A survey and inspection operator flies long routes by first-person view and repairs its own aircraft in the field. It needs a quadcopter for 10-inch propellers that carries a live-view camera and a separate action camera. Flights are in dry weather. Crashes into grass and scrub are routine, so damaged parts must be cheap, few in kind and exchangeable with hand keys, without glue.

The operator already stocks motors with four M3 holes on a 19 mm circle, propellers with a 5 mm bore, circuit boards on 30.5, 25.5 and 20 mm squares, 20 mm live-view cameras and 25 mm battery straps.

| Need | Target or limit |
|---|---|
| Volume | 150 aircraft a year |
| Plan size, propellers turning | at most 650 × 570 mm |
| Mass without battery | at most 1.4 kg |
| Battery | six cells, 22.2 V, 0.9 kg, able to give 300 A |
| Thrust to be carried at each motor | 40 N |
| Full throttle on all four motors | bursts of 5 s |
| Natural frequencies of the frame | above rotor speed in hover |
| Live-view camera | set by hand from level to 30° up; holds its angle in flight |
| Live picture (4:3, 155° on the diagonal) | free of propellers |
| Action camera | 71.8 × 50.8 × 33 mm, 154 g; looks 20 to 30° up; removed without tools |
| Kinds of frame part in all four arms, screws and ties aside | at most 6 |
| Cost of frame parts, without motors, electronics and cameras | aim of €200 a set |

**Design reasoning**

**What the air asks of the frame**

I start with mass. I allow about 1.34 kg for the aircraft and 0.9 kg for the battery, so take-off is 2.24 kg and each rotor carries 2.24 × 9.81 / 4 = 5.5 N in hover. Full thrust is 40 N at 15,500 rpm. Thrust goes with speed squared, so hover is near 15,500 × √(5.5/40) = 5,750 rpm, or 96 Hz. That is the frequency the frame should stay above. At full throttle everything aboard feels 160 / 2.24 = 71 m/s², and the battery presses on its deck with 0.9 × 71 = 64 N.

**Where the rotors go**

The action camera stands over the nose, level with the propellers and 71.8 mm wide. With the front motors 315 mm apart, like the rear ones, the discs would cut about 4 mm into each end of it. I set the front pair at 334 mm, which leaves nearly 6 mm. Front and rear motors are 262 mm apart, so neighbouring discs clear by 8 mm. The discs cover 588 × 516 mm.

**Arms that stand on edge**

A flat bar is the simple arm. A 25 × 4 mm strip lying flat has a second moment of 25 × 4³ / 12 = 133 mm⁴. Stood on edge and opened into two 4.2 mm chords, the same strip has about 3,700 mm⁴, and it shows the propeller's wash only a 4 mm edge. One upright strip is weak sideways, so each arm is a V of two struts, each 16.2° off the arm's centreline. Moulded tubular arms would also be stiff, but they need tooling and joints that the cost aim won't carry at 150 aircraft.

The struts fall from 25 mm deep at the body to 10 mm at the motor. Each takes 20 N at full thrust. The last opening has no diagonal, so its chords bend as well: 113 N in a 16.8 mm² chord gives 6.7 MPa, and the chord's own bending adds 9.4 MPa, 16 MPa in all. The root is more heavily stressed. There a moment of 2.8 N m becomes 103 N at each tab. If clamping friction took none of it, the tab would bear on 1.1 × 2 mm between the slot's corner reliefs, at 47 MPa.

All eight struts are one part. The motor mount is two 2 mm plates 10 mm apart, and the same plates serve left and right, turned over. With a spacer and a guard that makes five kinds of spare for four arms.

Plates and struts are routed from flat sheet, which needs no tooling and suits lots of this size. Windows, slots and reliefs have radii of 1.1 mm or more, for a 2 mm cutter. The sheet itself is the hard choice. Phenolic laminate is cheap, but at about 8.5 GPa it would let the frame twist at 43 Hz, less than half the 96 Hz of hover. Woven carbon is much dearer. It has about 50 GPa along its threads but is soft in shear, which twist calls on, so half of its layers must lie at 45°. That leaves about 36 GPa in every direction and lifts the twist to 43 × √(36 / 8.5) = 88 Hz. I take carbon with those layers, though the frame needs to be stiffer still.

**A body clamped on its struts**

Two 2.5 mm plates stand 25 mm apart. The struts' tabs enter slots in both, and 16 turned aluminium standoffs pull the plates together. The standoffs are 24.85 mm long, 0.15 mm less than the gap, so the plates seat on the strut shoulders and not on the posts. The mount spacers are short by the same amount. Nothing is glued in the arms; their screws get medium threadlocker.

Each mount's outer end wears a guard injected in TPU. Its bosses sit round the outer spacers, so it needs no fastener of its own.

**Power through one plug**

At 900 rpm per volt a motor gives 60 / (2π × 900) = 0.0106 N m per ampere. Its rated 0.4 N m takes 38 A and its peak 0.62 N m takes 58 A, so four motors draw about 150 A and 232 A. A 90 A plug would be overloaded even at rated torque. I use an AS150, good for 150 A and for 250 A over 10 s, on 8 AWG leads. The speed controller has 80 A a channel. The plug sits in a printed nylon holder on the two rearmost standoffs, so mating forces stay off the solder joints.

The motors are bought 3115 outrunners on two 6 × 12 × 4 mm ball bearings. The supplier must confirm the bearings' axial rating at 40 N.

The three leads of each motor run along the upper chord of the diagonal strut under two cable ties, then pass between strut and standoff to pads on the controller's flanks. Carbon conducts, so each of these leads wears a 0.2 mm PTFE sleeve, and the battery's own lead wears a sleeve where it bends over the tail. The speed and flight controllers ride on a small phenolic tray, which insulates them, on silicone grommets, away from the rotors' vibration. The flight controller's sockets have 8, 6, 5, 4 and 2 ways, so no harness fits the wrong one. Both antennas stand on the top plate.

The battery lies on a rubber pad 66 mm wide. Two 25 mm straps thread through slots in the pad and the top plate and hold the pad as well as the battery. A 45 mm pad would end almost 3 mm short of the slots and would have to be glued.

**Two cameras on one nose**

The live-view camera turns between two milled 7075 hoops. Silicone dampers in the hoops grip by three ribs each, which hold the angle and soften vibration. The top plate stops the camera at 3° down, and a steel pin in each hoop stops it at 35° up. The picture reaches 155 / 2 × 0.8 = 62° to each side. At full tilt the nearest propeller lies about 66° off the lens axis, almost straight out to the side.

The action camera snaps into a nylon sleeve leaning 24°, printed because 150 a year don't repay a mould. A foam cushion takes up its play and a strap closes the back. The sleeve overhangs the front screws, so the holder's forks slide under two bushes that are screwed down first, and only the rear screws are driven through the roof.

**Building and mending it**

Standoffs, tray, bay units and speed controller go on the bottom plate first. The four arms drop into their slots, and the motor leads are tied and soldered from above before the flight controller goes on. Then come the nose camera, the top plate with its antenna sockets, battery pad and straps, the action camera, the antennas and, last, the propellers.

To change a strut, one removes the action camera and its holder, 16 M3 and 4 M2 screws in the top plate, and three screws at the mount. That takes keys, a screwdriver, fresh threadlocker and, for four of the struts, new cable ties, but it is slow, and it is the price of clamping eight struts between two plates. A new motor must also be soldered to the speed controller, with the top plate off. The motor's screws are reached through 4.5 mm holes in the lower mount plate. Their 5.7 mm heads can't pass those holes, so the screws go in from the side, between the plates.

**Check against the brief**

- Volume: met. Routing, turning and printing suit 150 a year; the guard and the damper need simple moulds.
- Plan size: met, 588 × 516 mm against 650 × 570 mm.
- Mass: not shown yet. The estimate is 1.34 kg with leads and straps, only 0.06 kg under the limit of 1.4 kg, and motor connectors and any thicker plates will add to it. The finished build has to be weighed.
- Battery: its 300 A covers the motors' 232 A. It lies on a rubber pad under two 25 mm straps; the deck's bending under 64 N is to be tested.
- 40 N at each motor: to be tested. I find 16 MPa in the strut's last opening and 47 MPa at the root tab, but the mount plates and motor bearings need a proof load.
- Full-throttle bursts: met for the plug, 232 A against 250 A for 10 s; motor heating is to be tested.
- Natural frequencies: missed by estimate. By the sum above, the carbon frame starts near 88 Hz in twist, 8% below the 96 Hz of hover. Arm bending would start at 65 Hz in phenolic and rises by the same factor to about 134 Hz. Just to reach hover, the sheet would need 8.5 × (96 / 43)² = 42 GPa with its 45° layers, so a stiffer fibre or thicker body plates have still to be chosen. Until a test shows the frame above hover, the build is good for fit and assembly, not for flight.
- Live-view camera: range met, −3 to 35° where level to 30° is asked. Its grip is to be tested.
- Live picture: to be tested with the chosen lens. By geometry it clears the propellers at full tilt, but only by 3 to 4°. A lens that shows the full 155° circle would see the propellers.
- Action camera: angle met, 24° in the range of 20 to 30°. Its release by strap and thumb needs no tools by design; the force on the lips is to be tested.
- Kinds of arm spare: met, five of at most six.
- Stocked parts: met. The frame takes motors on a 19 mm circle, boards on 30.5, 25.5 and 20 mm squares, 20 mm cameras and 25 mm straps, and the motor shafts fit 5 mm propeller bores.
- Hand keys and no glue: met for the arms' frame parts, threadlocker aside. Missed elsewhere: motor leads are soldered, and the buzzer and the action camera's cushion stick by their own tape. Each motor must plug in through connectors rated for its 58 A; their place beside the strut, and what holds them there against vibration, have still to be worked out. A new top plate or camera hoop needs its nuts or pin pressed in, so spare top plates, hoops and speed controllers would be stocked with their nuts, pins, capacitors, battery leads and plugs already fitted, and spare bottom plates and camera holders with buzzer and cushion in place. The operator has still to be asked whether that will do.
- Cost: not costed. One strut for eight places, reversible mount plates and mostly untooled processes serve it; carbon sheet counts against it, so the frame has to be priced and the cost aim reopened with the operator.

The model doesn't have the motor connectors or the stiffer frame yet: it still has soldered motor leads, and a frame that twists below hover.

design.py (build123d, millimetres) builds the pieces and their assembly, and ends with product, the parts list, where each made piece names the folder of its shop programs. Its other words: bodies: what moves as one, the first standing still; joins: how the copies of a body hold; joints: a tree, each at 0 in the pose drawn; holds_by: the pair that keeps a setting, or hand, or load; stops: copies that meet at the end of a range; cables: drawn only; order: each copy with the way it comes from, and how far; show: about six seconds of the product at work; in_place: wound, tied or threaded where it sits; yearly: how many are made in a year; spec: the ratings, loads, sizes and flows of such a product; drives: what moves each axis; tools: tool points with their payload; balances: it walks, flies, swims or balances. Part 1 of 2:

FILE: design.py
"""10-inch FPV quadcopter: two lobed body plates, eight upright truss struts, four two-plate motor mounts.

The nose points to -y, the aircraft's left is +x, and it stands on the heads of its lower screws.
"""

import functools
import math

from build123d import *


# ---- Fasteners: head diameter, head height, key or recess
BUTTON_HEAD = (5.7, 1.65, 2)  # ISO 7380 M3
PAN_HEAD = (4, 1.6, 1.6)  # ISO 7045 M2
M3_HOLE, M2_HOLE = 3.2, 2.2
NUT_FLATS, THIN_NUT_H, LOCK_NUT_H, LOCK_NUT_METAL = 5.5, 1.5, 4, 2.4
PRESS_NUT_D, PRESS_NUT_H, PRESS_NUT_SHANK, PRESS_NUT_DEEP = 6.3, 1.5, 4.2, 0.9
FLANGED_D, FLANGED_RIM_D, FLANGED_RIM_T = 4.2, 7, 0.5  # flanged spacers for M3

# ---- Heights
PLATE_T, MOUNT_T, STRUT_T = 2.5, 2, 4
BODY_GAP, TIP_GAP = 25, 10
Z_BOTTOM = BUTTON_HEAD[1]
Z_FLOOR = Z_BOTTOM + PLATE_T
Z_MID = Z_FLOOR + BODY_GAP / 2
Z_ROOF = Z_FLOOR + BODY_GAP
Z_TOP = Z_ROOF + PLATE_T
Z_LOWER_MOUNT = Z_MID - TIP_GAP / 2 - MOUNT_T
Z_UPPER_MOUNT = Z_MID + TIP_GAP / 2
Z_MOTOR = Z_UPPER_MOUNT + MOUNT_T

# ---- Routed work
CORNER_R = 1.1  # inside corners and slot reliefs, a little over the 2 mm burr
TAB_PLAY, SHEET_PLAY, TAB_LEAD_IN = 0.1, 0.2, 0.5  # along a slot both faces are routed; across it the sheet scatters by 0.1

# ---- Arms: motor place, and heading of the V from +x, on the left side
FRONT_MOTOR, FRONT_HEADING = (167, -127), -16
REAR_MOTOR, REAR_HEADING = (157.5, 135), 20.3
V_HALF_ANGLE = 16.2
TIP_TAB_AT = (-18.7, 7.4)  # from the motor axis, along and across the heading

# ---- Strut: u runs from the middle of the root tabs to the tip
STRUT_SPAN = 122.5  # root tab to tip tab
ROOT_TAB, TIP_TAB = 9, 7
STRUT_START, STRUT_END = -9, 130
TAPER_FROM, TAPER_TO = 10.5, 114
CHORD, WEB = 4.2, 3.5
TRUSS_BAYS = [(0.5, 28.5), (32, 59), (63, 83)]
TIP_WINDOW = (87, 109)

# ---- Body plates: half outlines as x, y, corner radius, and how far the edge to the next corner is hollowed
NOSE_Y, NOTCH_HALF = -196, 11
NOSE_EDGE = [(NOTCH_HALF, NOSE_Y, 0.8, 0), (17, NOSE_Y, 2, 0), (20.5, -189, 6, 0.9), (22, -143.5, 5, 0), (36.5, -142.5, 4, 0), (36.5, -116, 0, 5.5)]
TAIL_EDGE = [(56.5, 38.5, 7, 0), (56, 53, 6, 5.6), (28.2, 115, 0, 0), (26, 147, 11, 0)]
TOP_WAIST = [(59.5, -53, 6, 0), (57.5, -27.5, 8, 0), (43.5, -18, 12, 1.2), (40.5, 2, 0, 3.4)]
BOTTOM_WAIST = [(59.5, -53, 6, 0), (58.5, -41.5, 6, 3.6), (41, -2, 0, 3.4)]
NOSE_NOTCH, TAIL_HOLLOW = 7.5, 2.7
POST_SIDE, POST_BACK = 8, -0.6  # standoffs beside a root tab
TAIL_POSTS = [(16, 135.5), (17, 117.5)]  # the rear pair is 32 apart
STRAP_X, STRAP_PITCH, STRAP_SLOT = 27.5, 65, (30.5, 4.5)  # for 25 mm webbing
NOSE_WINDOW = (-159, 14.6, 36, 2)  # y, width, length, corner radius
TOP_MIDDLE_WINDOWS = [
    [(0, -75, CORNER_R), (-16.5, -115.5, 4), (16.5, -115.5, 4)],
    [(0, -51.5, CORNER_R), (10.7, -26, CORNER_R), (0, -14, CORNER_R), (-10.7, -26, CORNER_R)],
]
TOP_SIDE_WINDOWS = [
    [(13.7, -84, CORNER_R), (13.7, -44, CORNER_R), (5.2, -64, CORNER_R)],
    [(13.7, -8, CORNER_R), (13.7, 10, CORNER_R), (6.8, 1, CORNER_R)],
    [(6, 22.5, CORNER_R), (14, 32.5, CORNER_R), (14, 49.5, CORNER_R), (6, 40, CORNER_R)],
]
TAIL_WINDOW = (84, 25, 14, 6)
BOTTOM_NOSE_WINDOW = (-158, 16, 32, 2)
BOTTOM_MIDDLE_WINDOWS = [
    [(0, -81, 3), (-21, -112, 4), (21, -112, 4)],
    [(0, -64, 2), (19, -41, 2), (-19, -41, 2)],
    [(0, 55, 2), (-15, 34, 2), (15, 34, 2)],
    [(0, 73, 2), (17, 109, 3), (-17, 109, 3)],
]
BOTTOM_SIDE_WINDOWS = [[(9, -72, 2), (21.5, -88, 2), (33, -55, 2)], [(9, 64, 2), (25, 51, 2), (25, 77, 2)]]
FRONT_BAY_Y, REAR_BAY_Y = -72, 64
STACK_SQUARE, VIDEO_SQUARE, SMALL_SQUARE = 30.5, 25.5, 20  # the three standard board patterns

# ---- Motor mount, about the motor axis, x along the heading
MOUNT_EDGE = [(-24.5, 15.5, 2.5, 3.6), (21, 22, 4, 0)]
MOUNT_INNER_CROWN, MOUNT_OUTER_HOLLOW = 2.8, 3
MOUNT_POSTS = [(15.6, 16), (15.6, -16), (-22.3, 0)]
MOTOR_CIRCLE, MOTOR_HOLE_TURN, SHAFT_HOLE = 19, 30, 8  # four M3 on a 19 mm circle
DRIVER_HOLE = 4.5  # key access to the motor screws
POST_D, POST_EDGE, POST_THREAD, POST_DRILLED = 5, 0.3, 7.5, 10
POST_SHORT = 0.15  # posts are shorter than the struts' shoulders by more than both scatter, so that the plates spring onto every strut
STANDOFF_L, SPACER_L = BODY_GAP - POST_SHORT, TIP_GAP - POST_SHORT

# ---- Tip guard
GUARD_WALL, GUARD_PLAY, GUARD_FROM, GUARD_H, GUARD_EDGE = 2.5, 0.3, -4, 15.4, 0.5
GUARD_DRAFT = 1
GUARD_CORE_R, GUARD_BOSS = 13.5, 10  # the web between the plates keeps clear of the motor screws

# ---- Camera cage and nose camera
CAGE_X, CAGE_T, CAGE_Y = 13.25, 4.5, -196.5
CAGE_R, CAGE_BORE, CAGE_BACK_R, CAGE_TAIL, CAGE_LUG, CAGE_EDGE = 15, 19, 12.5, 16, 3.5, 0.4
CAGE_STEP = NOSE_Y - CAGE_Y - CORNER_R  # the hoop steps down to pass between the plates, and its fillet ends at their tips
CAGE_SCREWS_Y = (-191.8, -183.8)
CAMERA_W, CAMERA_EDGE, CAMERA_FRONT, CAMERA_BACK, CAMERA_RISE = 20, 2.5, 5.5, 10.4, 2  # 20 mm camera standard
LENS_D, LENS_FRONT = 18, 13
CAMERA_SCREW_AHEAD, CAMERA_SCREW_PITCH, CAMERA_THREAD = 3, 6, 3.5
CAMERA_TILT, TILT_UP, TILT_DOWN = 22, 35, -3
STOP_PIN_D, STOP_PIN_L, STOP_EAR = 2, 8, 4.5  # the camera's back meets a pin in each hoop at full tilt
STOP_PIN_AT = (CAMERA_BACK + STOP_PIN_D / 2) / math.cos(math.radians(TILT_UP))
DAMPER_FLANGE_D, DAMPER_FLANGE_T, DAMPER_PLUG, DAMPER_RECESS, DAMPER_RIM, DAMPER_PLAY = 23, 1, 4, 2, 1.8, 0.1
DAMPER_RIBS, DAMPER_RIB_R, DAMPER_SQUEEZE = 3, 4, 0.3  # only the ribs are squeezed, and none sweeps over a screw hole
DAMPER_WEB, BUSH_D = DAMPER_FLANGE_T + DAMPER_PLUG - DAMPER_RECESS, 3.2

# ---- Action camera and its holder
ACTION_W, ACTION_H, ACTION_DEPTH, ACTION_R, ACTION_EDGE = 71.8, 50.8, 24, 5, 0.8
ACTION_LENS, ACTION_LENS_OUT, ACTION_LENS_R, ACTION_LENS_AT = 32, 8.5, 5, (19.8, 35)
SCREEN, SCREEN_AT = (24, 28), (-15, 31)
SHUTTER, SHUTTER_AT, SHUTTER_MARGIN = (12, 10), (-17.5, 14), 2  # x, and depth behind the sleeve's face
HOLDER_TILT, HOLDER_AT = 24, (-182.2, 49.1)  # lower front edge of the sleeve: y, z
HOLDER_WALL, HOLDER_PLAY, HOLDER_R, POCKET_R = 2, 0.1, 2.5, 1
HOLDER_LIP, LIP_PLAY, LIP_LAND = 1.5, 0.2, 0.5
COLLAR_WALL, COLLAR_OUT, COLLAR_R, COLLAR_LEAD_IN, COLLAR_FLARE = 5, 9, 3, 0.8, 1.2
HOLDER_HOLES = (13.7, -177, -149)  # x, front y, rear y
FOOT_HALF, FOOT_T, FOOT_EAR, FOOT_EDGE, FOOT_NOTCH_R, WEDGE = 19, 3, 4, 0.5, 9.5, (-171.5, -156)
FORK_PLAY, ROOF_HOLE = 0.3, 6.5  # the front ears are forks; the rear screws and their driver pass through the roof
HOLDER_BUSH_D, HOLDER_BUSH_RIM_D = 5.5, 8  # wider than the press nut's hole, so that the bush stands on the top plate
CUSHION, CUSHION_T, CUSHION_AT, CUSHION_RECESS, CUSHION_GAP = (34, 16), 2, 14.5, 1, 0.4  # foam under the camera, squeezed by 30%
BAND_W, BAND_T, BAND_LAP, BAND_SLOT, BAND_BAR = 12, 1, 45, (13, 2), 4  # a strap behind the camera ties the roof to the floor

# ---- Battery pad
PAD_W, PAD_L, PAD_T, PAD_R = 66, 194, 2, 7  # wide enough for the strap slots
STRAP_W, STRAP_T = 25, 1

# ---- Antennas on SMA bulkhead sockets, 1/4-36
SMA_AT, SMA_HOLE, SMA_D, SMA_PITCH, SMA_FLATS = (50, -32), 6.5, 6.35, 0.706, 8
SMA_STUD, SMA_COLLAR, SMA_ELBOW, SMA_FERRULE = 10, 1.5, 5, 9
SMA_HEADINGS = (115, -20)  # the left pigtail runs aft to the radio receiver, the right one to the video unit
SMA_WASHER_D, SMA_WASHER_T, SMA_NUT_H = 10.3, 0.7, 1.7
ANTENNA_LIFT, ANTENNA_NUT_H = 3, 8.5
ANTENNA_PROFILE = [(3, 0), (3, 5), (1.9, 16), (1.9, 50.5), (5.5, 51.5), (5.5, 56), (7.2, 57), (7.2, 66.5), (12, 66.5), (12, 73.8), (11.3, 74.5)]

# ---- Motor: 3115 outrunner, 12 teeth, 14 poles
MOTOR_H, MOTOR_STUD, PROP_SHAFT = 33.5, 15.5, 5
BASE_D, BASE_T, BASE_ARM, COLUMN_D, COLUMN_TOP = 30, 5, 6.5, 14, 26
BEARING_BORE, BEARING_OD, BEARING_W, BEARING_Z = 6, 12, 4, (2, 22)
STATOR_D, STATOR_H, STATOR_Z, STATOR_RING, TEETH, TOOTH_W, SHOE_T, SHOE_GAP = 31, 15, 10, 17, 12, 2.2, 1, 1.8
COIL_IN, COIL_OUT, COIL_OVER = 8.8, 14.1, 2.4
BELL_D, BELL_WALL, BELL_FROM, BELL_TO, BELL_SEAT, BELL_HUB, SPOKES, SPOKE_W = 36, 0.9, 7.3, 27.5, 19, 9, 14, 1.3
POLES, AIR_GAP = 14, 0.2
LEAD_EXIT, LEAD_Z, LEAD_D = 16.5, 3, 2.8  # three 16 AWG leads of 2.4, each in a 0.2 sleeve against the carbon

# ---- Propeller 10 x 4.5, three blades: radius, chord, blade angle, thickness, sweep
HUB_D, HUB_H, BLADE_Z, BLADES, PROP_SET = 19.5, 10, 5, 3, 0.8
BLADE = [(7, 11, 36, 3.6, 0), (14, 12.5, 36, 3.1, 0), (24, 17.5, 32, 2.6, 0.3), (40, 22.5, 24, 2.2, 0.5), (60, 21.5, 17, 1.9, 0),
         (80, 19, 13, 1.6, -0.6), (100, 15.5, 10.5, 1.3, -1.2), (116, 12.5, 9, 1, -1.8), (124, 10.5, 8.5, 0.9, -2.1), (126.8, 7, 8, 0.6, -2.6)]
PROP_NUT_FLATS, PROP_NUT_H, PROP_NUT_METAL, PROP_NUT_FLANGE = 8, 4.7, 3.5, 11.8  # low M5 flange nut with a nylon ring

# ---- Stack on its isolating tray
BOARD_T, TRAY_T = 1.6, 1.6
GROMMET_D, GROMMET_NECK, GROMMET_LOW, GROMMET_HIGH = 6.5, 4, 2.5, 1.5
GROMMET_H = GROMMET_LOW + BOARD_T + GROMMET_HIGH
TRAY_FEET, TRAY_SIZE, TRAY_EAR, TRAY_WINDOW = (20, 27), 42, 11, 14
TRAY_GROMMET_D, TRAY_GROMMET_NECK, TRAY_SLEEVE_L = 8.5, 6, 5  # the sleeve stops the nut with the silicone squeezed by a tenth
HEAD_ROOM = 8  # holes under the stack screws' heads, which float with the tray
Z_TRAY = Z_FLOOR + GROMMET_LOW
Z_STACK = Z_TRAY + TRAY_T + THIN_NUT_H
Z_ESC = Z_STACK + GROMMET_LOW
Z_FC = Z_ESC + GROMMET_H
ESC_SIZE, ESC_R, ESC_TONGUE, FET = (48, 45), 4, (28, 7), (5, 6, 1)
PHASE_PAD, PHASE_PAD_X, PHASE_PADS_Y = (3.6, 3), 22, (9, 13, 17)
BATTERY_PAD, BATTERY_PAD_AT = (10, 7), (8, 25)
SOLDER_T = 0.1
SOCKET_H, SOCKET_DEEP, SOCKET_PITCH = 2.9, 4.2, 1  # JST SH
FC_SIZE, FC_R = 39, 4
FC_VIDEO_X, FC_COMPASS_X, FC_RADIO_X, FC_BUZZER_X = 5.5, -5, -4, 5
CAP_D, CAP_L, CAP_Y, CAP_LEG, CAP_PITCH = 12.5, 20, 31, 0.8, 5
BATTERY_LEAD_D, BATTERY_LEAD_BOW = 6.5, (15, 80)  # 8 AWG; the bow is slack for the floating stack
BATTERY_LEAD_X = (CAP_D + BATTERY_LEAD_D) / 2  # the capacitor lies between the two leads
Z_PADS = Z_ESC + BOARD_T + SOLDER_T
Z_CAP = Z_PADS + BATTERY_LEAD_D / 2
VIDEO_SIZE, VIDEO_H, VIDEO_FINS, BAY_THREAD = 33, 13, 9, 4.5
RADIO_SIZE, RADIO_H, RADIO_SOCKET_Y = 26, 6, -4
BUZZER_D, BUZZER_H, BUZZER_AT = 12, 9.5, (23, 92)
SIGNAL_D, COAX_D, CAMERA_LEAD_D = 0.9, 1.4, 2
TIE_W, TIE_T, TIE_HEAD, TIES_AT = 2.5, 0.8, (4.4, 4.4, 3.2), (23, 92)

# ---- Battery plug, on edge in a holder on the two rear standoffs
PLUG_L, PLUG_PITCH, PLUG_R, PLUG_CONTACT, PLUG_MOUTH = 30, 11, 2, 7, (9, 12)  # AS150: two interlocked poles
PLUG_Y, PLUG_GROOVE = 120, (3, 0.8)  # its groove lies in line with the standoffs
SEAT_W, SEAT_FLOOR, SEAT_PLAY, SEAT_WEB, SEAT_EDGE = 9, 2.6, 0.2, 4, 0.5
SEAT_H = SEAT_FLOOR + 2 * PLUG_PITCH
Z_PLUG = Z_FLOOR + SEAT_FLOOR + PLUG_PITCH

UP = (Align.CENTER, Align.CENTER, Align.MIN)
DOWN = (Align.CENTER, Align.CENTER, Align.MAX)
SIDES = (1, -1)


# ---------------------------------------------------------------- Layout

def turned(point, angle, about=(0, 0)):
    c, s = math.cos(math.radians(angle)), math.sin(math.radians(angle))
    return about[0] + point[0] * c - point[1] * s, about[1] + point[0] * s + point[1] * c


def square(side, y=0):
    return [(i * side / 2, y + j * side / 2) for i in SIDES for j in SIDES]


class Arm:
    """One V of struts with its mount. side is +1 on the left; hand is the side of the mount, seen outward, that has the diagonal strut."""

    def __init__(self, name, motor, heading, side):
        self.name, self.side, self.front = name, side, motor[1] < 0
        self.at = (side * motor[0], motor[1])
        self.heading = heading if side > 0 else 180 - heading
        self.hand = side if self.front else -side
        self.spin = self.hand  # +1 is anticlockwise from above

    def place(self, z, x=0, y=0):
        return Pos(*turned((x, y), self.heading, self.at), z) * Rot(0, 0, self.heading)

    def strut(self, diagonal):
        """Root tab's middle, and heading."""
        way = self.hand if diagonal else -self.hand
        tip = turned((TIP_TAB_AT[0], way * TIP_TAB_AT[1]), self.heading, self.at)
        heading = self.heading - way * V_HALF_ANGLE
        return turned((-STRUT_SPAN, 0), heading, tip), heading

    def motor(self, z=0):
        """The motor's leads point along the diagonal strut."""
        return self.place(Z_MOTOR + z) * Rot(0, 0, self.hand * (MOTOR_HOLE_TURN - 45))

    def posts(self):
        if self.front:
            tail, struts = [], [self.strut(False), self.strut(True)]
        else:
            tail, struts = [(self.side * x, y) for x, y in TAIL_POSTS], [self.strut(True)]
        return [turned((POST_BACK, s * POST_SIDE), heading, root) for root, heading in struts for s in SIDES] + tail


ARMS = [Arm("front left", FRONT_MOTOR, FRONT_HEADING, 1), Arm("front right", FRONT_MOTOR, FRONT_HEADING, -1),
        Arm("rear left", REAR_MOTOR, REAR_HEADING, 1), Arm("rear right", REAR_MOTOR, REAR_HEADING, -1)]
STRUTS = [arm.strut(diagonal) for arm in ARMS for diagonal in (False, True)]
POSTS = [post for arm in ARMS for post in arm.posts()]
CAGE_SCREWS = [(s * CAGE_X, y) for s in SIDES for y in CAGE_SCREWS_Y]
HOLDER_SCREWS = [(s * HOLDER_HOLES[0], y) for y in HOLDER_HOLES[1:] for s in SIDES]
ANTENNAS = [(s * SMA_AT[0], SMA_AT[1]) for s in SIDES]
TRAY_SCREWS = [(i * TRAY_FEET[0], j * TRAY_FEET[1]) for i in SIDES for j in SIDES]
MOTOR_SCREWS = [turned((MOTOR_CIRCLE / 2, 0), 45 + 90 * k) for k in range(4)]
CAMERA_SCREWS = [(-CAMERA_SCREW_AHEAD, s * CAMERA_SCREW_PITCH / 2) for s in SIDES]
TAPER = math.degrees(math.atan((BODY_GAP - TIP_GAP) / 2 / (TAPER_TO - TAPER_FROM)))
SLEEVE = Plane((0, *HOLDER_AT), x_dir=(1, 0, 0), z_dir=(0, -math.cos(math.radians(HOLDER_TILT)), math.sin(math.radians(HOLDER_TILT))))
SLEEVE_H = ACTION_H + 2 * HOLDER_WALL + CUSHION_GAP
POCKET_BACK = HOLDER_WALL + HOLDER_PLAY + ACTION_DEPTH + LIP_PLAY
SLEEVE_DEPTH = POCKET_BACK + HOLDER_WALL
HOLDER_BUSH_L = FOOT_T + FORK_PLAY


def strut_half_depth(u):
    return min(max(BODY_GAP / 2 - (u - TAPER_FROM) * math.tan(math.radians(TAPER)), TIP_GAP / 2), BODY_GAP / 2)


# ---------------------------------------------------------------- Sketches

def contour(rows):
    """A face from corners (x, y, radius, hollow), anticlockwise; hollow bows the edge to the next corner inward."""
    rows = [(*row, 0)[:4] for row in rows]
    with BuildSketch() as sketch:
        with BuildLine():
            for (x, y, _, hollow), (x1, y1, *_) in zip(rows, rows[1:] + rows[:1]):
                if hollow:
                    SagittaArc((x, y), (x1, y1), hollow)
                else:
                    Line((x, y), (x1, y1))
        make_face()
        for x, y, radius, _ in rows:
            if radius:
                fillet(sketch.vertices().sort_by_distance((x, y, 0))[0], radius)
    face = sketch.face()
    return face if face.normal_at().Z > 0 else -face


def both_halves(half, first_hollow, last_hollow):
    """The corners of a half outline and of its mirror image in x, with the hollows of the two edges that cross the middle."""
    hollows = [row[3] for row in half[:-1]]
    other = [(-x, y, r, h) for (x, y, r, _), h in zip(half[::-1], hollows[::-1] + [first_hollow])]
    return half[:-1] + [(*half[-1][:3], last_hollow)] + other


def windows(middle, side):
    return [contour(w) for w in middle] + [contour([(s * x, y, r) for x, y, r in w]) for w in side for s in SIDES]


def tab_slot(length):
    """A slot for a strut's tab, with its four corners relieved."""
    width, inset = STRUT_T + SHEET_PLAY, CORNER_R * math.sqrt(0.5) - 0.02
    with BuildSketch() as slot:
        Rectangle(length, width)
        with GridLocations(length - 2 * inset, width - 2 * inset, 2, 2):
            Circle(CORNER_R)
    return slot.sketch


@functools.cache
def deck_windows():
    """The openings that the top plate and the battery pad share."""
    with BuildSketch() as cut:
        add(windows(TOP_MIDDLE_WINDOWS, TOP_SIDE_WINDOWS))
        with Locations((0, TAIL_WINDOW[0])):
            RectangleRounded(*TAIL_WINDOW[1:])
    return cut.sketch


@functools.cache
def mount_outline():
    rows = both_halves([(y, x, r, h) for x, y, r, h in MOUNT_EDGE], -MOUNT_INNER_CROWN, MOUNT_OUTER_HOLLOW)
    return contour(rows).rotate(Axis.Z, -90)


def round_mount(margin):
    with BuildSketch() as outline:
        offset(mount_outline(), margin)
        split(bisect_by=Plane.XZ)
        mirror(about=Plane.XZ)
    return outline.sketch


def mount_blank():
    with BuildSketch() as blank:
        add(mount_outline())
        with Locations(*[Pos(TIP_TAB_AT[0], s * TIP_TAB_AT[1]) * Rot(0, 0, -s * V_HALF_ANGLE) for s in SIDES]):
            add(tab_slot(TIP_TAB), mode=Mode.SUBTRACT)
        with Locations(*MOUNT_POSTS):
            Circle(M3_HOLE / 2, mode=Mode.SUBTRACT)
        Circle(SHAFT_HOLE / 2, mode=Mode.SUBTRACT)
    return blank.sketch


def body_blank(waist):
    with BuildSketch() as blank:
        add(contour(both_halves(NOSE_EDGE + waist + TAIL_EDGE, NOSE_NOTCH, TAIL_HOLLOW)))
        with Locations(*[Pos(*root) * Rot(0, 0, heading) for root, heading in STRUTS]):
            add(tab_slot(ROOT_TAB), mode=Mode.SUBTRACT)
        with Locations(*POSTS):
            Circle(M3_HOLE / 2, mode=Mode.SUBTRACT)
        with Locations(*CAGE_SCREWS):
            Circle(M2_HOLE / 2, mode=Mode.SUBTRACT)
    return blank.sketch


# ---------------------------------------------------------------- Frame

def make_top_plate():
    with BuildPart() as plate:
        with BuildSketch():
            add(body_blank(TOP_WAIST))
            add(deck_windows(), mode=Mode.SUBTRACT)
            with Locations((0, NOSE_WINDOW[0])):
                RectangleRounded(*NOSE_WINDOW[1:], mode=Mode.SUBTRACT)
            with GridLocations(2 * STRAP_X, STRAP_PITCH, 2, 3):
                SlotOverall(*STRAP_SLOT, rotation=90, mode=Mode.SUBTRACT)
        extrude(amount=PLATE_T)
        with Locations(*ANTENNAS):
            Hole(SMA_HOLE / 2)
        with Locations(*HOLDER_SCREWS):
            Hole(PRESS_NUT_SHANK / 2)
    return plate.part


def make_bottom_plate():
    with BuildPart() as plate:
        with BuildSketch():
            add(body_blank(BOTTOM_WAIST))
            add(windows(BOTTOM_MIDDLE_WINDOWS, BOTTOM_SIDE_WINDOWS), mode=Mode.SUBTRACT)
            with Locations((0, BOTTOM_NOSE_WINDOW[0])):
                RectangleRounded(*BOTTOM_NOSE_WINDOW[1:], mode=Mode.SUBTRACT)
        extrude(amount=PLATE_T)
        # Board patterns of the front and rear bays, the feet of the stack tray and room for its screw heads
        with Locations(*[p for y in (FRONT_BAY_Y, REAR_BAY_Y) for side in (VIDEO_SQUARE, SMALL_SQUARE) for p in square(side, y)]):
            Hole(M2_HOLE / 2)
        with Locations(*TRAY_SCREWS):
            Hole(M3_HOLE / 2)
        with Locations(*square(STACK_SQUARE)):
            Hole(HEAD_ROOM / 2)
    return plate.part


def truss_windows():
    """Two triangles in each bay, on either side of a web that falls toward the tip, and one slit before the tip."""
    def inside(u):
        return strut_half_depth(u) - CHORD

    with BuildSketch() as cut:
        for a, b in TRUSS_BAYS + [TIP_WINDOW]:
            Polygon((a, -inside(a)), (b, -inside(b)), (b, inside(b)), (a, inside(a)), align=None)
        for a, b in TRUSS_BAYS:
            fall = inside(a) + inside(b)
            with Locations(((a + b) / 2, (inside(a) - inside(b)) / 2)):
                Rectangle(math.hypot(b - a, fall), WEB, rotation=-math.degrees(math.atan2(fall, b - a)), mode=Mode.SUBTRACT)
        fillet(cut.vertices(), CORNER_R)
    return cut.sketch


def make_strut():
    stations = [(u, strut_half_depth(u)) for u in (STRUT_START, TAPER_FROM, TAPER_TO, STRUT_END)]
    tabs = [(0, ROOT_TAB - TAB_PLAY, BODY_GAP, PLATE_T), (STRUT_SPAN, TIP_TAB - TAB_PLAY, TIP_GAP, MOUNT_T)]
    with BuildPart() as strut:
        with BuildSketch() as side:
            Polygon(*[(u, -v) for u, v in stations], *stations[::-1], align=None)
            fillet(side.vertices().group_by(Axis.X)[2], 10 * CORNER_R)
            for u, length, gap, tall in tabs:
                with Locations((u, 0)):
                    RectangleRounded(length, gap + 2 * tall, TAB_LEAD_IN)
                    with GridLocations(length + 2 * CORNER_R, gap, 2, 2):  # reliefs, so that the plates seat on the shoulders
                        Circle(CORNER_R, mode=Mode.SUBTRACT)
            add(truss_windows(), mode=Mode.SUBTRACT)
        extrude(amount=STRUT_T / 2, both=True)
    return strut.part


def make_upper_mount_plate():
    with BuildPart() as plate:
        extrude(mount_blank(), amount=MOUNT_T / 2, both=True)
        with PolarLocations(MOTOR_CIRCLE / 2, 4, MOTOR_HOLE_TURN):
            Hole(M3_HOLE / 2)
    return plate.part


def make_lower_mount_plate():
    with BuildPart() as plate:
        extrude(mount_blank(), amount=MOUNT_T / 2, both=True)
        with PolarLocations(MOTOR_CIRCLE / 2, 4, MOTOR_HOLE_TURN):
            Hole(DRIVER_HOLE / 2)
    return plate.part


def make_standoff():
    with BuildPart() as post:
        Cylinder(POST_D / 2, STANDOFF_L, align=UP)
        chamfer(post.edges().filter_by(GeomType.CIRCLE), POST_EDGE)
        with Locations(Pos(0, 0, STANDOFF_L), Rot(180, 0, 0)):
            Cylinder(3 / 2, POST_THREAD, align=DOWN, mode=Mode.SUBTRACT)  # M3
            Cylinder(2.5 / 2, POST_DRILLED, align=DOWN, mode=Mode.SUBTRACT)
    return post.part


def make_mount_spacer():
    with BuildPart() as post:
        Cylinder(POST_D / 2, SPACER_L, align=UP)
        chamfer(post.edges().filter_by(GeomType.CIRCLE), POST_EDGE)
        Hole(3 / 2)  # M3
    return post.part


def make_stack_tray():
    # Floats on four silicone grommets and carries the boards
    with BuildPart() as tray:
        with BuildSketch() as deck:
            Rectangle(TRAY_SIZE, TRAY_SIZE)
            for s in SIDES:
                SlotCenterPoint((0, 0), (s * TRAY_FEET[0], TRAY_FEET[1]), TRAY_EAR)
            fillet([v for v in deck.vertices() if max(abs(v.X), abs(v.Y)) < TRAY_SIZE / 2 + 0.01], 2 * CORNER_R)
            RectangleRounded(TRAY_WINDOW, TRAY_WINDOW, 2 * CORNER_R, mode=Mode.SUBTRACT)
        extrude(amount=TRAY_T)
        with Locations(*TRAY_SCREWS):
            Hole(TRAY_GROMMET_NECK / 2)
        with Locations(*square(STACK_SQUARE)):
            Hole(M3_HOLE / 2)
        with Locations(*square(SMALL_SQUARE)):
            Hole(M2_HOLE / 2)
    return tray.part


def cage_profile():
    """About the tilt axis, x toward the tail."""
    with BuildSketch() as profile:
        Circle(CAGE_R)
        with Locations((CAGE_STEP, 0)):
            Rectangle(CAGE_R + 1, 2 * CAGE_R + 1, align=(Align.MIN, Align.CENTER), mode=Mode.SUBTRACT)
            with GridLocations(0, BODY_GAP - CAGE_LUG, 1, 2):
                Rectangle(CAGE_TAIL - CAGE_STEP, CAGE_LUG, align=(Align.MIN, Align.CENTER))
        Circle(CAGE_BACK_R - 0.1)
        SlotCenterPoint((STOP_PIN_AT / 2, 0), (STOP_PIN_AT, 0), STOP_EAR)
        fillet([v for v in profile.vertices() if 1 < v.X < CAGE_BACK_R and abs(v.Y) > 1], 1.6)
        fillet([v for v in profile.vertices() if v.X < 0 and abs(abs(v.Y) - BODY_GAP / 2) < 0.01], CORNER_R)
        Circle(CAGE_BORE / 2, mode=Mode.SUBTRACT)
    return profile.sketch


def make_cage_side():
    with BuildPart() as hoop:
        extrude(cage_profile(), amount=CAGE_T / 2, both=True)
        rims = hoop.edges().filter_by(GeomType.CIRCLE).filter_by(lambda e: abs(e.radius - CAGE_BORE / 2) < 0.01)
        chamfer(rims, CAGE_EDGE)
        with Locations(*[Pos(y - CAGE_Y, 0) * Rot(90, 0, 0) for y in CAGE_SCREWS_Y]):
            with Locations((0, 0, BODY_GAP / 2), Pos(0, 0, -BODY_GAP / 2) * Rot(180, 0, 0)):
                Cylinder(2 / 2, CAGE_LUG + 2, align=DOWN, mode=Mode.SUBTRACT)  # M2
        with Locations((STOP_PIN_AT, 0)):
            Hole(STOP_PIN_D / 2)  # H7
    return hoop.part


def make_camera_damper():
    """Turns with the camera; the ribs of its plug are squeezed in the hoop and keep the tilt."""
    high, tip = DAMPER_FLANGE_T + DAMPER_PLUG, CAGE_BORE / 2 - CAGE_EDGE
    with BuildPart() as damper:
        Cylinder(DAMPER_FLANGE_D / 2, DAMPER_FLANGE_T, align=UP)
        with BuildSketch():
            Circle((CAGE_BORE - DAMPER_PLAY) / 2)
            with PolarLocations(CAGE_BORE / 2 + DAMPER_SQUEEZE - DAMPER_RIB_R, DAMPER_RIBS):
                Circle(DAMPER_RIB_R)
        extrude(amount=high)
        Cone(tip + high, tip, high, align=UP, mode=Mode.INTERSECT)  # lead-in
        with Locations((0, 0, high)):
            Cylinder(CAGE_BORE / 2 - DAMPER_RIM, DAMPER_RECESS, align=DOWN, mode=Mode.SUBTRACT)
        with Locations(*CAMERA_SCREWS):
            Hole(BUSH_D / 2)
    return damper.part


def make_tip_guard():
    """A band round the mount's outer end, with a web and two bosses that the outer spacers pass through. It tapers both ways from z = 0."""
    top = MOUNT_T + TIP_GAP / 2
    with BuildSketch() as plan:
        add(round_mount(GUARD_PLAY + GUARD_WALL))
        with Locations((GUARD_FROM, 0)):
            Rectangle(100, 100, align=(Align.MIN, Align.CENTER), mode=Mode.INTERSECT)
        Circle(GUARD_CORE_R, mode=Mode.SUBTRACT)
        Rectangle(GUARD_CORE_R, 2 * GUARD_CORE_R, align=(Align.MAX, Align.CENTER), mode=Mode.SUBTRACT)
    with BuildPart() as guard:
        for turn, height, boss in ((0, top, TIP_GAP / 2 - GUARD_PLAY), (180, GUARD_H - top, TIP_GAP / 2)):  # the bosses never hold the plates apart
            with BuildPart(mode=Mode.PRIVATE) as half:
                extrude(plan.sketch, amount=height, taper=GUARD_DRAFT)
                chamfer(half.edges().group_by(Axis.Z)[-1], GUARD_EDGE)
                with BuildSketch(Plane.XY.offset(GUARD_WALL / 2)):
                    add(round_mount(GUARD_PLAY))
                extrude(amount=height, taper=-GUARD_DRAFT, mode=Mode.SUBTRACT)
                with BuildSketch():
                    with Locations(*MOUNT_POSTS[:2]):
                        Circle(GUARD_BOSS / 2)
                extrude(amount=boss, taper=GUARD_DRAFT)
            add(half.part, rotation=(turn, 0, 0))
        with Locations(*MOUNT_POSTS[:2]):
            Hole((POST_D + GUARD_PLAY) / 2)
    return guard.part


def make_camera_holder():
    """A leaning sleeve on a wedge, drawn on the top plate's face. Its forks slide forward under two bushes, and the rear screws clamp it.

    The camera goes in between the lips, from one end or tilted from behind, and snaps forward; with the strap undone, a thumb lifts the roof to free it.
    """
    sleeve = Plane(SLEEVE.origin - Vector(0, HOLDER_AT[0], Z_TOP), x_dir=SLEEVE.x_dir, z_dir=SLEEVE.z_dir)
    across = Plane(sleeve.origin, x_dir=-sleeve.z_dir, z_dir=(1, 0, 0))  # x into the sleeve, y up its face
    floor = Plane(sleeve.origin, x_dir=sleeve.x_dir, z_dir=sleeve.y_dir)  # y into the sleeve
    front, rear, wedge_front, wedge_rear = (y - HOLDER_AT[0] for y in (*HOLDER_HOLES[1:], *WEDGE))
    corner, bar_end = (Align.MIN, Align.MIN), POCKET_BACK + BAND_SLOT[1] + BAND_BAR
    lens, lift = ACTION_LENS + 2 * HOLDER_PLAY, HOLDER_LIP - CUSHION_GAP
    with BuildPart() as holder:
        with BuildSketch():
            with Locations((0, (front + rear) / 2)):
                RectangleRounded(2 * FOOT_HALF, rear - front + 2 * FOOT_EAR, FOOT_EAR)
        extrude(amount=FOOT_T)
        chamfer(holder.edges().group_by(Axis.Z)[-1], FOOT_EDGE)
        with BuildSketch():
            with Locations((0, wedge_front - FOOT_NOTCH_R - 0.5)):
                Circle(FOOT_NOTCH_R)
            for x in (HOLDER_HOLES[0], -HOLDER_HOLES[0]):
                SlotCenterPoint((x, front - FOOT_EAR), (x, front), HOLDER_BUSH_D + FORK_PLAY)
                with Locations((x, rear)):
                    Circle(M3_HOLE / 2 + 0.1)
        extrude(amount=FOOT_T, mode=Mode.SUBTRACT)
        with BuildSketch(Plane.YZ):
            under = [(y, sleeve.origin.Z + 1 - y * math.tan(math.radians(HOLDER_TILT))) for y in (wedge_rear - 1, wedge_front - 5)]
            Polygon((wedge_front, 0), (wedge_rear, 0), (wedge_rear, FOOT_T), *under, (wedge_front, 3 * FOOT_T), align=None)
        extrude(amount=FOOT_HALF, both=True)

        # Sleeve, the two tongues that take the strap, and the collar
        for depth, half, radius in ((SLEEVE_DEPTH, ACTION_W / 2, HOLDER_R), (bar_end, BAND_SLOT[0] / 2 + BAND_BAR, POCKET_R)):
            with BuildSketch(across):
                with Locations((depth - SLEEVE_DEPTH, 0)):
                    RectangleRounded(SLEEVE_DEPTH, SLEEVE_H, radius, align=corner)
            extrude(amount=half, both=True)
        with BuildSketch(sleeve.offset(-HOLDER_WALL)):
            with Locations(ACTION_LENS_AT):
                RectangleRounded(lens + 2 * COLLAR_WALL, lens + 2 * COLLAR_WALL, COLLAR_R)
        collar = extrude(amount=HOLDER_WALL + COLLAR_OUT, mode=Mode.PRIVATE)
        add(collar.fillet(COLLAR_R / 2, collar.faces().sort_by(Axis(sleeve.origin, sleeve.z_dir))[-1].edges()))

        # Pocket; its two lips run out along the tongues as a lead-in
        with BuildSketch(across) as pocket:
            with Locations((HOLDER_WALL, HOLDER_WALL)):
                Rectangle(POCKET_BACK - HOLDER_WALL, SLEEVE_H - 2 * HOLDER_WALL, align=corner)
            fillet(pocket.vertices().group_by(Axis.X)[0], POCKET_R)
            lip = [(POCKET_BACK - 1, HOLDER_WALL + HOLDER_LIP), (POCKET_BACK + LIP_LAND, HOLDER_WALL + HOLDER_LIP), (bar_end + 1, HOLDER_WALL)]
            Polygon(*lip, *[(depth, SLEEVE_H - up) for depth, up in lip[::-1]], align=None)
        extrude(amount=ACTION_W, both=True, mode=Mode.SUBTRACT)

        # The lens opening is taller by what the lower lip lifts the camera, and bevelled at both ends
        lead_in = [(-HOLDER_WALL - POCKET_R, COLLAR_LEAD_IN), (-HOLDER_WALL, COLLAR_LEAD_IN), (COLLAR_LEAD_IN - HOLDER_WALL, 0)]
        for out, more in lead_in + [(COLLAR_OUT - COLLAR_FLARE, 0), (COLLAR_OUT, COLLAR_FLARE)]:
            with BuildSketch(sleeve.offset(out)):
                with Locations((ACTION_LENS_AT[0], ACTION_LENS_AT[1] + lift / 2)):
                    RectangleRounded(lens + 2 * more, lens + lift + 2 * more, ACTION_LENS_R + more)
        loft(ruled=True, mode=Mode.SUBTRACT)
        with BuildSketch(sleeve.offset(-HOLDER_WALL - 0.5)):
            with Locations(SCREEN_AT):
                RectangleRounded(*SCREEN, HOLDER_R)
        extrude(amount=2 * COLLAR_OUT, mode=Mode.SUBTRACT)

        # The roof is open over the shutter button and over both rear screws
        with BuildSketch(floor.offset(SLEEVE_H)):
            with Locations(SHUTTER_AT):
                RectangleRounded(*[size + 2 * SHUTTER_MARGIN for size in SHUTTER], HOLDER_R)
        extrude(amount=-2 * HOLDER_WALL, mode=Mode.SUBTRACT)
        with Locations(*[(s * HOLDER_HOLES[0], rear, SLEEVE_H / 2) for s in SIDES]):
            Cylinder(ROOF_HOLE / 2, SLEEVE_H, align=UP, mode=Mode.SUBTRACT)

        # Seat of the cushion, the strap's slots, and room to thread it under the floor
        with BuildSketch(floor.offset(HOLDER_WALL)):
            with Locations((0, CUSHION_AT)):
                RectangleRounded(*[size + 2 * FORK_PLAY for size in CUSHION], HOLDER_R)
        extrude(amount=-CUSHION_RECESS, mode=Mode.SUBTRACT)
        with BuildSketch(across):
            with Locations((POCKET_BACK, 0)):
                Rectangle(BAND_SLOT[1], SLEEVE_H + 1, align=corner)
                Rectangle(SLEEVE_DEPTH, SLEEVE_DEPTH, align=(Align.MIN, Align.MAX))
            with Locations((bar_end, 0)):
                Rectangle(SLEEVE_DEPTH, SLEEVE_DEPTH, align=corner)
        extrude(amount=BAND_SLOT[0] / 2, both=True, mode=Mode.SUBTRACT)
    return holder.part


def make_camera_cushion():
    # Presses the action camera up against the roof
    with BuildPart() as cushion:
        with BuildSketch():
            RectangleRounded(*CUSHION, HOLDER_R)
        extrude(amount=CUSHION_T)
    return cushion.part


def make_plug_holder():
    # Slides over the two rear standoffs; two ribs take the battery plug's push and pull, and the top plate shuts it in
    post_x, cheek = TAIL_POSTS[0][0], PLUG_PITCH / 2 + SEAT_PLAY
    with BuildPart() as holder:
        with BuildSketch():
            with GridLocations(2 * post_x, 0, 2, 1):
                Circle(SEAT_W / 2)
            Rectangle(2 * post_x, SEAT_WEB)
            RectangleRounded(2 * (cheek + SEAT_FLOOR), SEAT_W, SEAT_EDGE)
        extrude(amount=SEAT_H)
        with Locations(*[(s * post_x, 0) for s in SIDES]):
            Hole(POST_D / 2 + SEAT_PLAY / 2)
        chamfer(holder.edges().filter_by(GeomType.CIRCLE).filter_by(lambda e: abs(e.radius - POST_D / 2 - SEAT_PLAY / 2) < 0.01), SEAT_EDGE)
        with BuildSketch(Plane.XY.offset(SEAT_FLOOR)):
            Rectangle(2 * cheek, 2 * SEAT_W)
            with GridLocations(2 * cheek, 0, 2, 1):
                Rectangle(2 * PLUG_GROOVE[1], PLUG_GROOVE[0] - 2 * SEAT_PLAY, mode=Mode.SUBTRACT)
        extrude(amount=SEAT_H, mode=Mode.SUBTRACT)
        chamfer(holder.edges().group_by(Axis.Z)[-1].filter_by(Axis.Y).filter_by(lambda e: abs(e.center().X) < cheek - SEAT_PLAY), SEAT_EDGE)
    return holder.part


def make_battery_pad():
    with BuildPart() as pad:
        with BuildSketch():
            RectangleRounded(PAD_W, PAD_L, PAD_R)
            with GridLocations(2 * STRAP_X, STRAP_PITCH, 2, 3):
                SlotOverall(*STRAP_SLOT, rotation=90, mode=Mode.SUBTRACT)
            add(deck_windows(), mode=Mode.SUBTRACT)
        extrude(amount=PAD_T)
    return pad.part


# ---------------------------------------------------------------- Motor, bought as one unit

def make_motor_base():
    with BuildPart() as base:
        with BuildSketch():
            for angle in (45, 135):
                SlotOverall(BASE_D, BASE_ARM, rotation=angle)
            Circle(COLUMN_D / 2 + 1.5)
        extrude(amount=BASE_T)
        with Locations((0, 0, BASE_T - 0.5)):  # the dished rim that guards the windings
            Cone(BASE_D / 2, BELL_D / 2 - 1, BELL_FROM - BASE_T, align=UP)
            with Locations((0, 0, 0.5)):
                Cone(BASE_D / 2 - 1, BELL_D / 2 - 1.5, BELL_FROM - BASE_T, align=UP, mode=Mode.SUBTRACT)
            with PolarLocations(BASE_D / 2 - 3.5, 4):
                Box(4, 8, 4, mode=Mode.SUBTRACT)
        Cylinder(COLUMN_D / 2, COLUMN_TOP, align=UP)
        Cylinder(COLUMN_D / 2 + 0.8, STATOR_Z, align=UP)
        with Locations((-LEAD_EXIT, 0, LEAD_Z)):  # sleeve of the three leads
            Box(LEAD_EXIT - COLUMN_D / 2, 3 * LEAD_D + 1, LEAD_D + 1, align=(Align.MIN, Align.CENTER, Align.CENTER))
        Hole(BEARING_OD / 2 - 1)
        Cylinder(BEARING_OD / 2, BEARING_Z[0] + BEARING_W, align=UP, mode=Mode.SUBTRACT)
        with Locations((0, 0, BEARING_Z[1])):
            Cylinder(BEARING_OD / 2, BEARING_W, align=UP, mode=Mode.SUBTRACT)
        with Locations(*MOTOR_SCREWS):
            Cylinder(3 / 2, BASE_T + 1, align=UP, mode=Mode.SUBTRACT)
    return base.part


def make_motor_stator():
    with BuildPart() as stator:
        with BuildSketch(Plane.XY.offset(STATOR_Z)):
            Circle(STATOR_D / 2)
            Circle(STATOR_D / 2 - SHOE_T, mode=Mode.SUBTRACT)
            with PolarLocations(STATOR_D / 2, TEETH, 180 / TEETH):
                Rectangle(4 * SHOE_T, SHOE_GAP, mode=Mode.SUBTRACT)
            with PolarLocations((STATOR_D + STATOR_RING) / 4 - SHOE_T / 2, TEETH):
                Rectangle((STATOR_D - STATOR_RING) / 2, TOOTH_W)
            Circle(STATOR_RING / 2)
            Circle(COLUMN_D / 2, mode=Mode.SUBTRACT)
        extrude(amount=STATOR_H)
    return stator.part


def make_motor_windings():
    with BuildPart() as coil:
        for r in (COIL_IN, COIL_OUT):
            wide = 2 * r * math.tan(math.pi / TEETH) - 0.5
            with BuildSketch(Plane.YZ.offset(r)):
                RectangleRounded(wide, STATOR_H + 2 * COIL_OVER, 0.4 * wide if r == COIL_IN else 0.3 * wide)
        loft()
        Box(STATOR_D, TOOTH_W, STATOR_H, mode=Mode.SUBTRACT)
    with BuildPart() as windings:
        with Locations((0, 0, STATOR_Z + STATOR_H / 2)):
            with PolarLocations(0, TEETH):
                add(coil.part)
        with BuildSketch(Plane.XY.offset(STATOR_Z - COIL_OVER + 0.5)):  # the links from coil to coil
            Circle(COIL_IN + 1.5)
            Circle(COIL_IN + 0.5, mode=Mode.SUBTRACT)
        extrude(amount=1)
    return windings.part


def ring(outer, inner, height):
    with BuildPart() as part:
        Cylinder(outer / 2, height, align=UP)
        Hole(inner / 2)
    return part.part


def make_motor_bearing_outer():
    return ring(BEARING_OD, BEARING_BORE + 2.1, BEARING_W)  # with balls and shields


def make_motor_bearing_inner():
    return ring(BEARING_BORE + 2, BEARING_BORE, BEARING_W)


def make_motor_bell():
    r, seat = BELL_D / 2, BELL_SEAT / 2
    with BuildPart() as bell:
        with BuildSketch(Plane.XZ):
            Polygon((r - BELL_WALL, BELL_FROM), (r - 0.3, BELL_FROM), (r, BELL_FROM + 0.3), (r, BELL_TO), (r - 1.8, BELL_TO + 3.8), (seat, MOTOR_H - 0.5), (seat, MOTOR_H),
                    (BEARING_BORE / 2, MOTOR_H), (BEARING_BORE / 2, COLUMN_TOP), (BEARING_BORE / 2 + 0.9, COLUMN_TOP), (BELL_HUB / 2, COLUMN_TOP + 2),
                    (seat, MOTOR_H - 3.5), (r - 3, BELL_TO + 1.5), (r - BELL_WALL, BELL_TO - 0.5), align=None)
        revolve(axis=Axis.Z)
        with BuildSketch(Plane.XY.offset(BELL_TO)):
            Circle(r + 1)
            Circle(seat + 1, mode=Mode.SUBTRACT)
            with PolarLocations(r, SPOKES):
                Rectangle(r, SPOKE_W, mode=Mode.SUBTRACT)
        extrude(amount=MOTOR_H, mode=Mode.SUBTRACT)
    return bell.part


def make_motor_magnets():
    with BuildPart() as magnets:
        with BuildSketch(Plane.XY.offset(STATOR_Z - 1)):
            Circle(BELL_D / 2 - BELL_WALL)
            Circle(STATOR_D / 2 + AIR_GAP, mode=Mode.SUBTRACT)
        extrude(amount=STATOR_H + 1)
        with Locations((0, 0, STATOR_Z)):  # the gaps between the poles, above their retaining ring
            with PolarLocations(STATOR_D / 2, POLES):
                Box(5, 1.2, STATOR_H, align=UP, mode=Mode.SUBTRACT)
    return magnets.part

def make_motor_shaft():
    with BuildPart() as shaft:
        Cylinder(PROP_SHAFT / 2, MOTOR_H + MOTOR_STUD, align=UP)
        chamfer(shaft.edges().group_by(Axis.Z)[-1], 0.5)
        with Locations((0, 0, BEARING_Z[0])):
            Cylinder(BEARING_BORE / 2, MOTOR_H - BEARING_Z[0], align=UP)
            Cylinder(BEARING_BORE / 2 + 0.8, 0.5, align=DOWN)  # washer and head of the retaining screw
        with BuildSketch():
            RegularPolygon(1, 6, major_radius=False)
        extrude(amount=1.2, mode=Mode.SUBTRACT)
    return shaft.part


# ---------------------------------------------------------------- Other bought units

def propeller(spin):
    """spin +1 lifts when it turns anticlockwise."""
    stations = [(1 - math.cos(math.pi * k / 6)) / 2 for k in range(7)]
    with BuildPart() as blade:
        for r, chord, angle, thick, sweep_back in BLADE:
            def side(way):
                fat = [2.6 * math.sqrt(t) * (1 - t) * thick / 2 + 0.1 * t for t in stations]
                flat = [(chord * (0.5 - t), 0.16 * chord * t * (1 - t) + way * f) for t, f in zip(stations, fat)]
                return [(spin * x, y) for x, y in (turned(p, angle, (sweep_back, BLADE_Z - 0.03 * chord)) for p in flat)]

            with BuildSketch(Plane.YZ.offset(r)):
                with BuildLine():
                    Spline(*side(1))
                    Line(side(1)[-1], side(-1)[-1])
                    Spline(*side(-1)[::-1])
                make_face()
        loft()
    with BuildPart() as prop:
        Cylinder(HUB_D / 2, HUB_H, align=UP)
        fillet(prop.edges().group_by(Axis.Z)[-1], 0.8)
        with PolarLocations(0, BLADES):
            add(blade.part)
        Hole(PROP_SHAFT / 2 + 0.02)
    return prop.part


def make_propeller_ccw():
    return propeller(1)


def make_propeller_cw():
    return propeller(-1)


def make_nose_camera():
    """About the tilt axis, looking along -y."""
    with BuildPart() as camera:
        with BuildSketch(Plane.XZ.offset(-CAMERA_BACK)):
            with Locations((0, CAMERA_RISE)):
                RectangleRounded(CAMERA_W, CAMERA_W, CAMERA_EDGE)
        extrude(amount=CAMERA_BACK + CAMERA_FRONT)
        chamfer(camera.faces().sort_by(Axis.Y)[0].edges(), 0.8)
        with Locations(Plane.XZ * Pos(0, CAMERA_RISE)):
            Cylinder(LENS_D / 2 - 1.5, LENS_FRONT, align=UP)
            with Locations((0, 0, LENS_FRONT)):
                Cylinder(LENS_D / 2, LENS_FRONT - CAMERA_FRONT - 2, align=DOWN)
        chamfer(camera.faces().sort_by(Axis.Y)[0].edges(), 0.6)
        with Locations(Plane.XZ * Pos(0, CAMERA_RISE, LENS_FRONT)):
            Cylinder(LENS_D / 2 - 2, 0.5, align=DOWN, mode=Mode.SUBTRACT)
        with Locations(*[Pos(s * CAMERA_W / 2, y, z) * Rot(0, s * 90, 0) for s in SIDES for y, z in CAMERA_SCREWS]):
            Cylinder(2 / 2, CAMERA_THREAD + 1, align=DOWN, mode=Mode.SUBTRACT)
    return camera.part


def make_action_camera():
    """In the sleeve's frame: x across, y up its face, z along the view. It runs on its own cell and has no lead."""
    face, top = -HOLDER_WALL - HOLDER_PLAY, SLEEVE_H - HOLDER_WALL
    mid = top - ACTION_H / 2
    with BuildPart() as camera:
        with BuildSketch(Plane.XY.offset(face)):
            with Locations((0, mid)):
                RectangleRounded(ACTION_W, ACTION_H, ACTION_R)
        extrude(amount=-ACTION_DEPTH)
        chamfer(camera.edges().group_by(Axis.Z)[0], 0.2)
        chamfer(camera.edges().group_by(Axis.Z)[-1], ACTION_EDGE)
        with BuildSketch(Plane.XY.offset(face - 1)):
            with Locations(ACTION_LENS_AT):
                RectangleRounded(ACTION_LENS - 0.4, ACTION_LENS - 0.4, ACTION_LENS_R)
        extrude(amount=ACTION_LENS_OUT + 1)
        chamfer(camera.edges().group_by(Axis.Z)[-1], ACTION_EDGE)
        with BuildSketch(Plane.XZ.offset(-top)):  # the seam round the shutter button
            with Locations((SHUTTER_AT[0], -SHUTTER_AT[1])):
                RectangleRounded(*SHUTTER, 3)
                RectangleRounded(SHUTTER[0] - 1, SHUTTER[1] - 1, 2.5, mode=Mode.SUBTRACT)
        extrude(amount=0.5, mode=Mode.SUBTRACT)
        with BuildSketch(Plane.XY.offset(face)):
            with Locations(SCREEN_AT):
                RectangleRounded(SCREEN[0] - 1, SCREEN[1] - 2, 2)
        extrude(amount=-0.3, mode=Mode.SUBTRACT)
        with BuildSketch(Plane.XY.offset(face - ACTION_DEPTH)):  # rear screen
            with Locations((0, mid)):
                RectangleRounded(ACTION_W - 10, ACTION_H - 10, 2)
        extrude(amount=0.3, mode=Mode.SUBTRACT)
    return camera.part


def make_camera_strap():
    # In the sleeve's frame, drawn closed round the bars of roof and floor, with its ends lapped at the back
    with BuildPart() as strap:
        with BuildSketch(Plane.YZ):
            with Locations((SLEEVE_H / 2, -POCKET_BACK - BAND_SLOT[1] - BAND_BAR / 2)):
                RectangleRounded(SLEEVE_H + 2 * BAND_T, BAND_BAR + 2 * BAND_T, BAND_T)
                Rectangle(SLEEVE_H, BAND_BAR, mode=Mode.SUBTRACT)
                with Locations((0, -BAND_BAR / 2 - BAND_T)):
                    Rectangle(BAND_LAP, BAND_T, align=(Align.CENTER, Align.MAX))
        extrude(amount=BAND_W / 2, both=True)
    return strap.part


def make_battery_strap():
    # Drawn tight round the top plate and the pad, against their slots' inner edges, without the battery; z = 0 is the plate's underside
    inner = 2 * STRAP_X - STRAP_SLOT[1]
    with BuildPart() as strap:
        with BuildSketch(Plane.XZ):
            with Locations((0, (PLATE_T + PAD_T) / 2)):
                RectangleRounded(inner + 2 * STRAP_T, PLATE_T + PAD_T + 2 * STRAP_T, STRAP_T)
                Rectangle(inner, PLATE_T + PAD_T, mode=Mode.SUBTRACT)
        extrude(amount=STRAP_W / 2, both=True)
    return strap.part


def hexagon(flats, height, bore):
    with BuildPart() as nut:
        with BuildSketch():
            RegularPolygon(flats / 2, 6, major_radius=False)
        extrude(amount=height)
        with Locations((0, 0, height)):
            Cone(flats / 2 + 1.7 * height, flats / 2, height, align=DOWN, mode=Mode.INTERSECT)
        Hole(bore / 2)
    return nut.part


def make_antenna_socket():
    """Right-angle SMA bulkhead socket; z = 0 is the plate's underside, the pigtail leaves along +x."""
    with BuildPart() as socket:
        with BuildSketch():
            RegularPolygon(SMA_FLATS / 2, 6, major_radius=False)
        extrude(amount=-SMA_COLLAR)
        Cylinder(SMA_D / 2, SMA_STUD, align=UP)
        with Locations((0, 0, -SMA_COLLAR)):
            Box(SMA_ELBOW, SMA_ELBOW, SMA_ELBOW, align=DOWN)
        with Locations((0, 0, -SMA_COLLAR - SMA_ELBOW / 2)):
            Cylinder(1.5, SMA_FERRULE, rotation=(0, 90, 0), align=UP)
    return socket.part


def make_antenna_washer():
    return ring(SMA_WASHER_D, SMA_HOLE, SMA_WASHER_T)


def make_antenna_nut():
    return hexagon(SMA_FLATS, SMA_NUT_H, SMA_D)


def make_antenna_plug():
    with BuildPart() as plug:
        add(hexagon(SMA_FLATS, ANTENNA_NUT_H, SMA_D))
        with Locations((0, 0, ANTENNA_NUT_H)):
            Cylinder(SMA_D / 2, ANTENNA_NUT_H + ANTENNA_LIFT + PLATE_T - SMA_STUD, align=DOWN)
    return plug.part


def make_antenna():
    with BuildPart() as antenna:
        with BuildSketch(Plane.XZ):
            Polygon((0, 0), *ANTENNA_PROFILE, (0, ANTENNA_PROFILE[-1][1]), align=None)
        revolve(axis=Axis.Z)
    return antenna.part


def make_speed_controller():
    # Four channels: phase pads on both flanks and battery pads on a tongue aft, all on top and outside the flight controller; harness socket on the right
    with BuildPart() as esc:
        with BuildSketch():
            RectangleRounded(*ESC_SIZE, ESC_R)
            with Locations((0, ESC_SIZE[1] / 2)):
                RectangleRounded(ESC_TONGUE[0], 2 * ESC_TONGUE[1], ESC_R / 2)
        extrude(amount=BOARD_T)
        with Locations(*square(STACK_SQUARE)):
            Hole(GROMMET_NECK / 2)
        with Locations((0, 0, BOARD_T)):
            with Locations(*[(0, s * 10) for s in SIDES]):
                with GridLocations(FET[0] + 0.7, FET[1] + 0.7, 4, 2):
                    Box(*FET, align=UP)
            with GridLocations(2.4, 0, 9, 1):  # ceramic capacitors
                Box(1.6, 3.2, 1.2, align=UP)
            with Locations((-ESC_SIZE[0] / 2, 0)):
                Box(SOCKET_DEEP, 10 * SOCKET_PITCH, SOCKET_H, align=(Align.MIN, Align.CENTER, Align.MIN))
            for y in PHASE_PADS_Y:
                with GridLocations(2 * PHASE_PAD_X, 2 * y, 2, 2):
                    Box(*PHASE_PAD, SOLDER_T, align=UP)
            with Locations(*[(s * BATTERY_PAD_AT[0], BATTERY_PAD_AT[1]) for s in SIDES]):
                Box(*BATTERY_PAD, SOLDER_T, align=UP)
        with GridLocations(FET[0] + 0.7, 2 * 13.5, 4, 2):
            Box(*FET, align=DOWN)
        with GridLocations(14, 11, 2, 2):  # one processor for each channel
            Box(5, 5, 0.9, align=DOWN)
    return esc.part


def make_flight_controller():
    # Bare board
    with BuildPart() as board:
        with BuildSketch():
            RectangleRounded(FC_SIZE, FC_SIZE, FC_R)
        extrude(amount=BOARD_T)
        with Locations(*square(STACK_SQUARE)):
            Hole(GROMMET_NECK / 2)
    return board.part


def make_capacitor():
    # Lies along y between the battery leads and floats with the speed controller; its short legs step down onto the pads
    pad_x, pad_y, drop = BATTERY_PAD_AT[0] - BATTERY_PAD[0] / 2 + CAP_LEG, BATTERY_PAD_AT[1] - CAP_Y, Z_PADS + CAP_LEG / 2 - Z_CAP
    with BuildPart() as cap:
        Cylinder(CAP_D / 2, CAP_L, rotation=(-90, 0, 0), align=UP)
        fillet(cap.edges().filter_by(GeomType.CIRCLE), 0.8)
        for s in SIDES:
            x = s * CAP_PITCH / 2
            with BuildLine() as leg:
                FilletPolyline((x, 1, 0), (x, -1.5, 0), (s * pad_x, pad_y + 2, drop), (s * pad_x, pad_y - 2, drop), radius=1.5)
            with BuildSketch(Plane((x, 1, 0), z_dir=(0, -1, 0))):
                Circle(CAP_LEG / 2)
            sweep(path=leg.line)
    return cap.part


def make_battery_plug():
    # Two poles, one above the other, with their mouths toward +y: a pin and a socket, so that the pack's half fits one way only
    with BuildPart() as plug:
        with BuildSketch(Plane.XZ):
            with GridLocations(0, PLUG_PITCH, 1, 2):
                RectangleRounded(PLUG_PITCH, PLUG_PITCH, PLUG_R)
        extrude(amount=-PLUG_L)
        with Locations((0, TAIL_POSTS[0][1] - PLUG_Y)):
            with GridLocations(PLUG_PITCH, 0, 2, 1):
                Box(2 * PLUG_GROOVE[1], PLUG_GROOVE[0], 2 * PLUG_PITCH, mode=Mode.SUBTRACT)
        with BuildSketch(Plane.XZ.offset(-PLUG_L)):
            with Locations((0, PLUG_PITCH / 2)):
                Circle(PLUG_CONTACT / 2)
            with Locations((0, -PLUG_PITCH / 2)):
                Circle(PLUG_MOUTH[0] / 2)
                Circle(PLUG_CONTACT / 2, mode=Mode.SUBTRACT)
        extrude(amount=PLUG_MOUTH[1], mode=Mode.SUBTRACT)
    return plug.part


def make_video_unit():
    with BuildPart() as unit:
        with BuildSketch():
            RectangleRounded(VIDEO_SIZE, VIDEO_SIZE, 3)
        extrude(amount=VIDEO_H)
        chamfer(unit.edges().group_by(Axis.Z)[-1], 0.5)
        with Locations((0, 0, VIDEO_H)):
            with GridLocations(3, 0, VIDEO_FINS, 1):
                Box(1.6, VIDEO_SIZE, 2, align=DOWN, mode=Mode.SUBTRACT)
        with Locations(*square(VIDEO_SQUARE)):
            Cylinder(2 / 2, BAY_THREAD, align=UP, mode=Mode.SUBTRACT)
    return unit.part
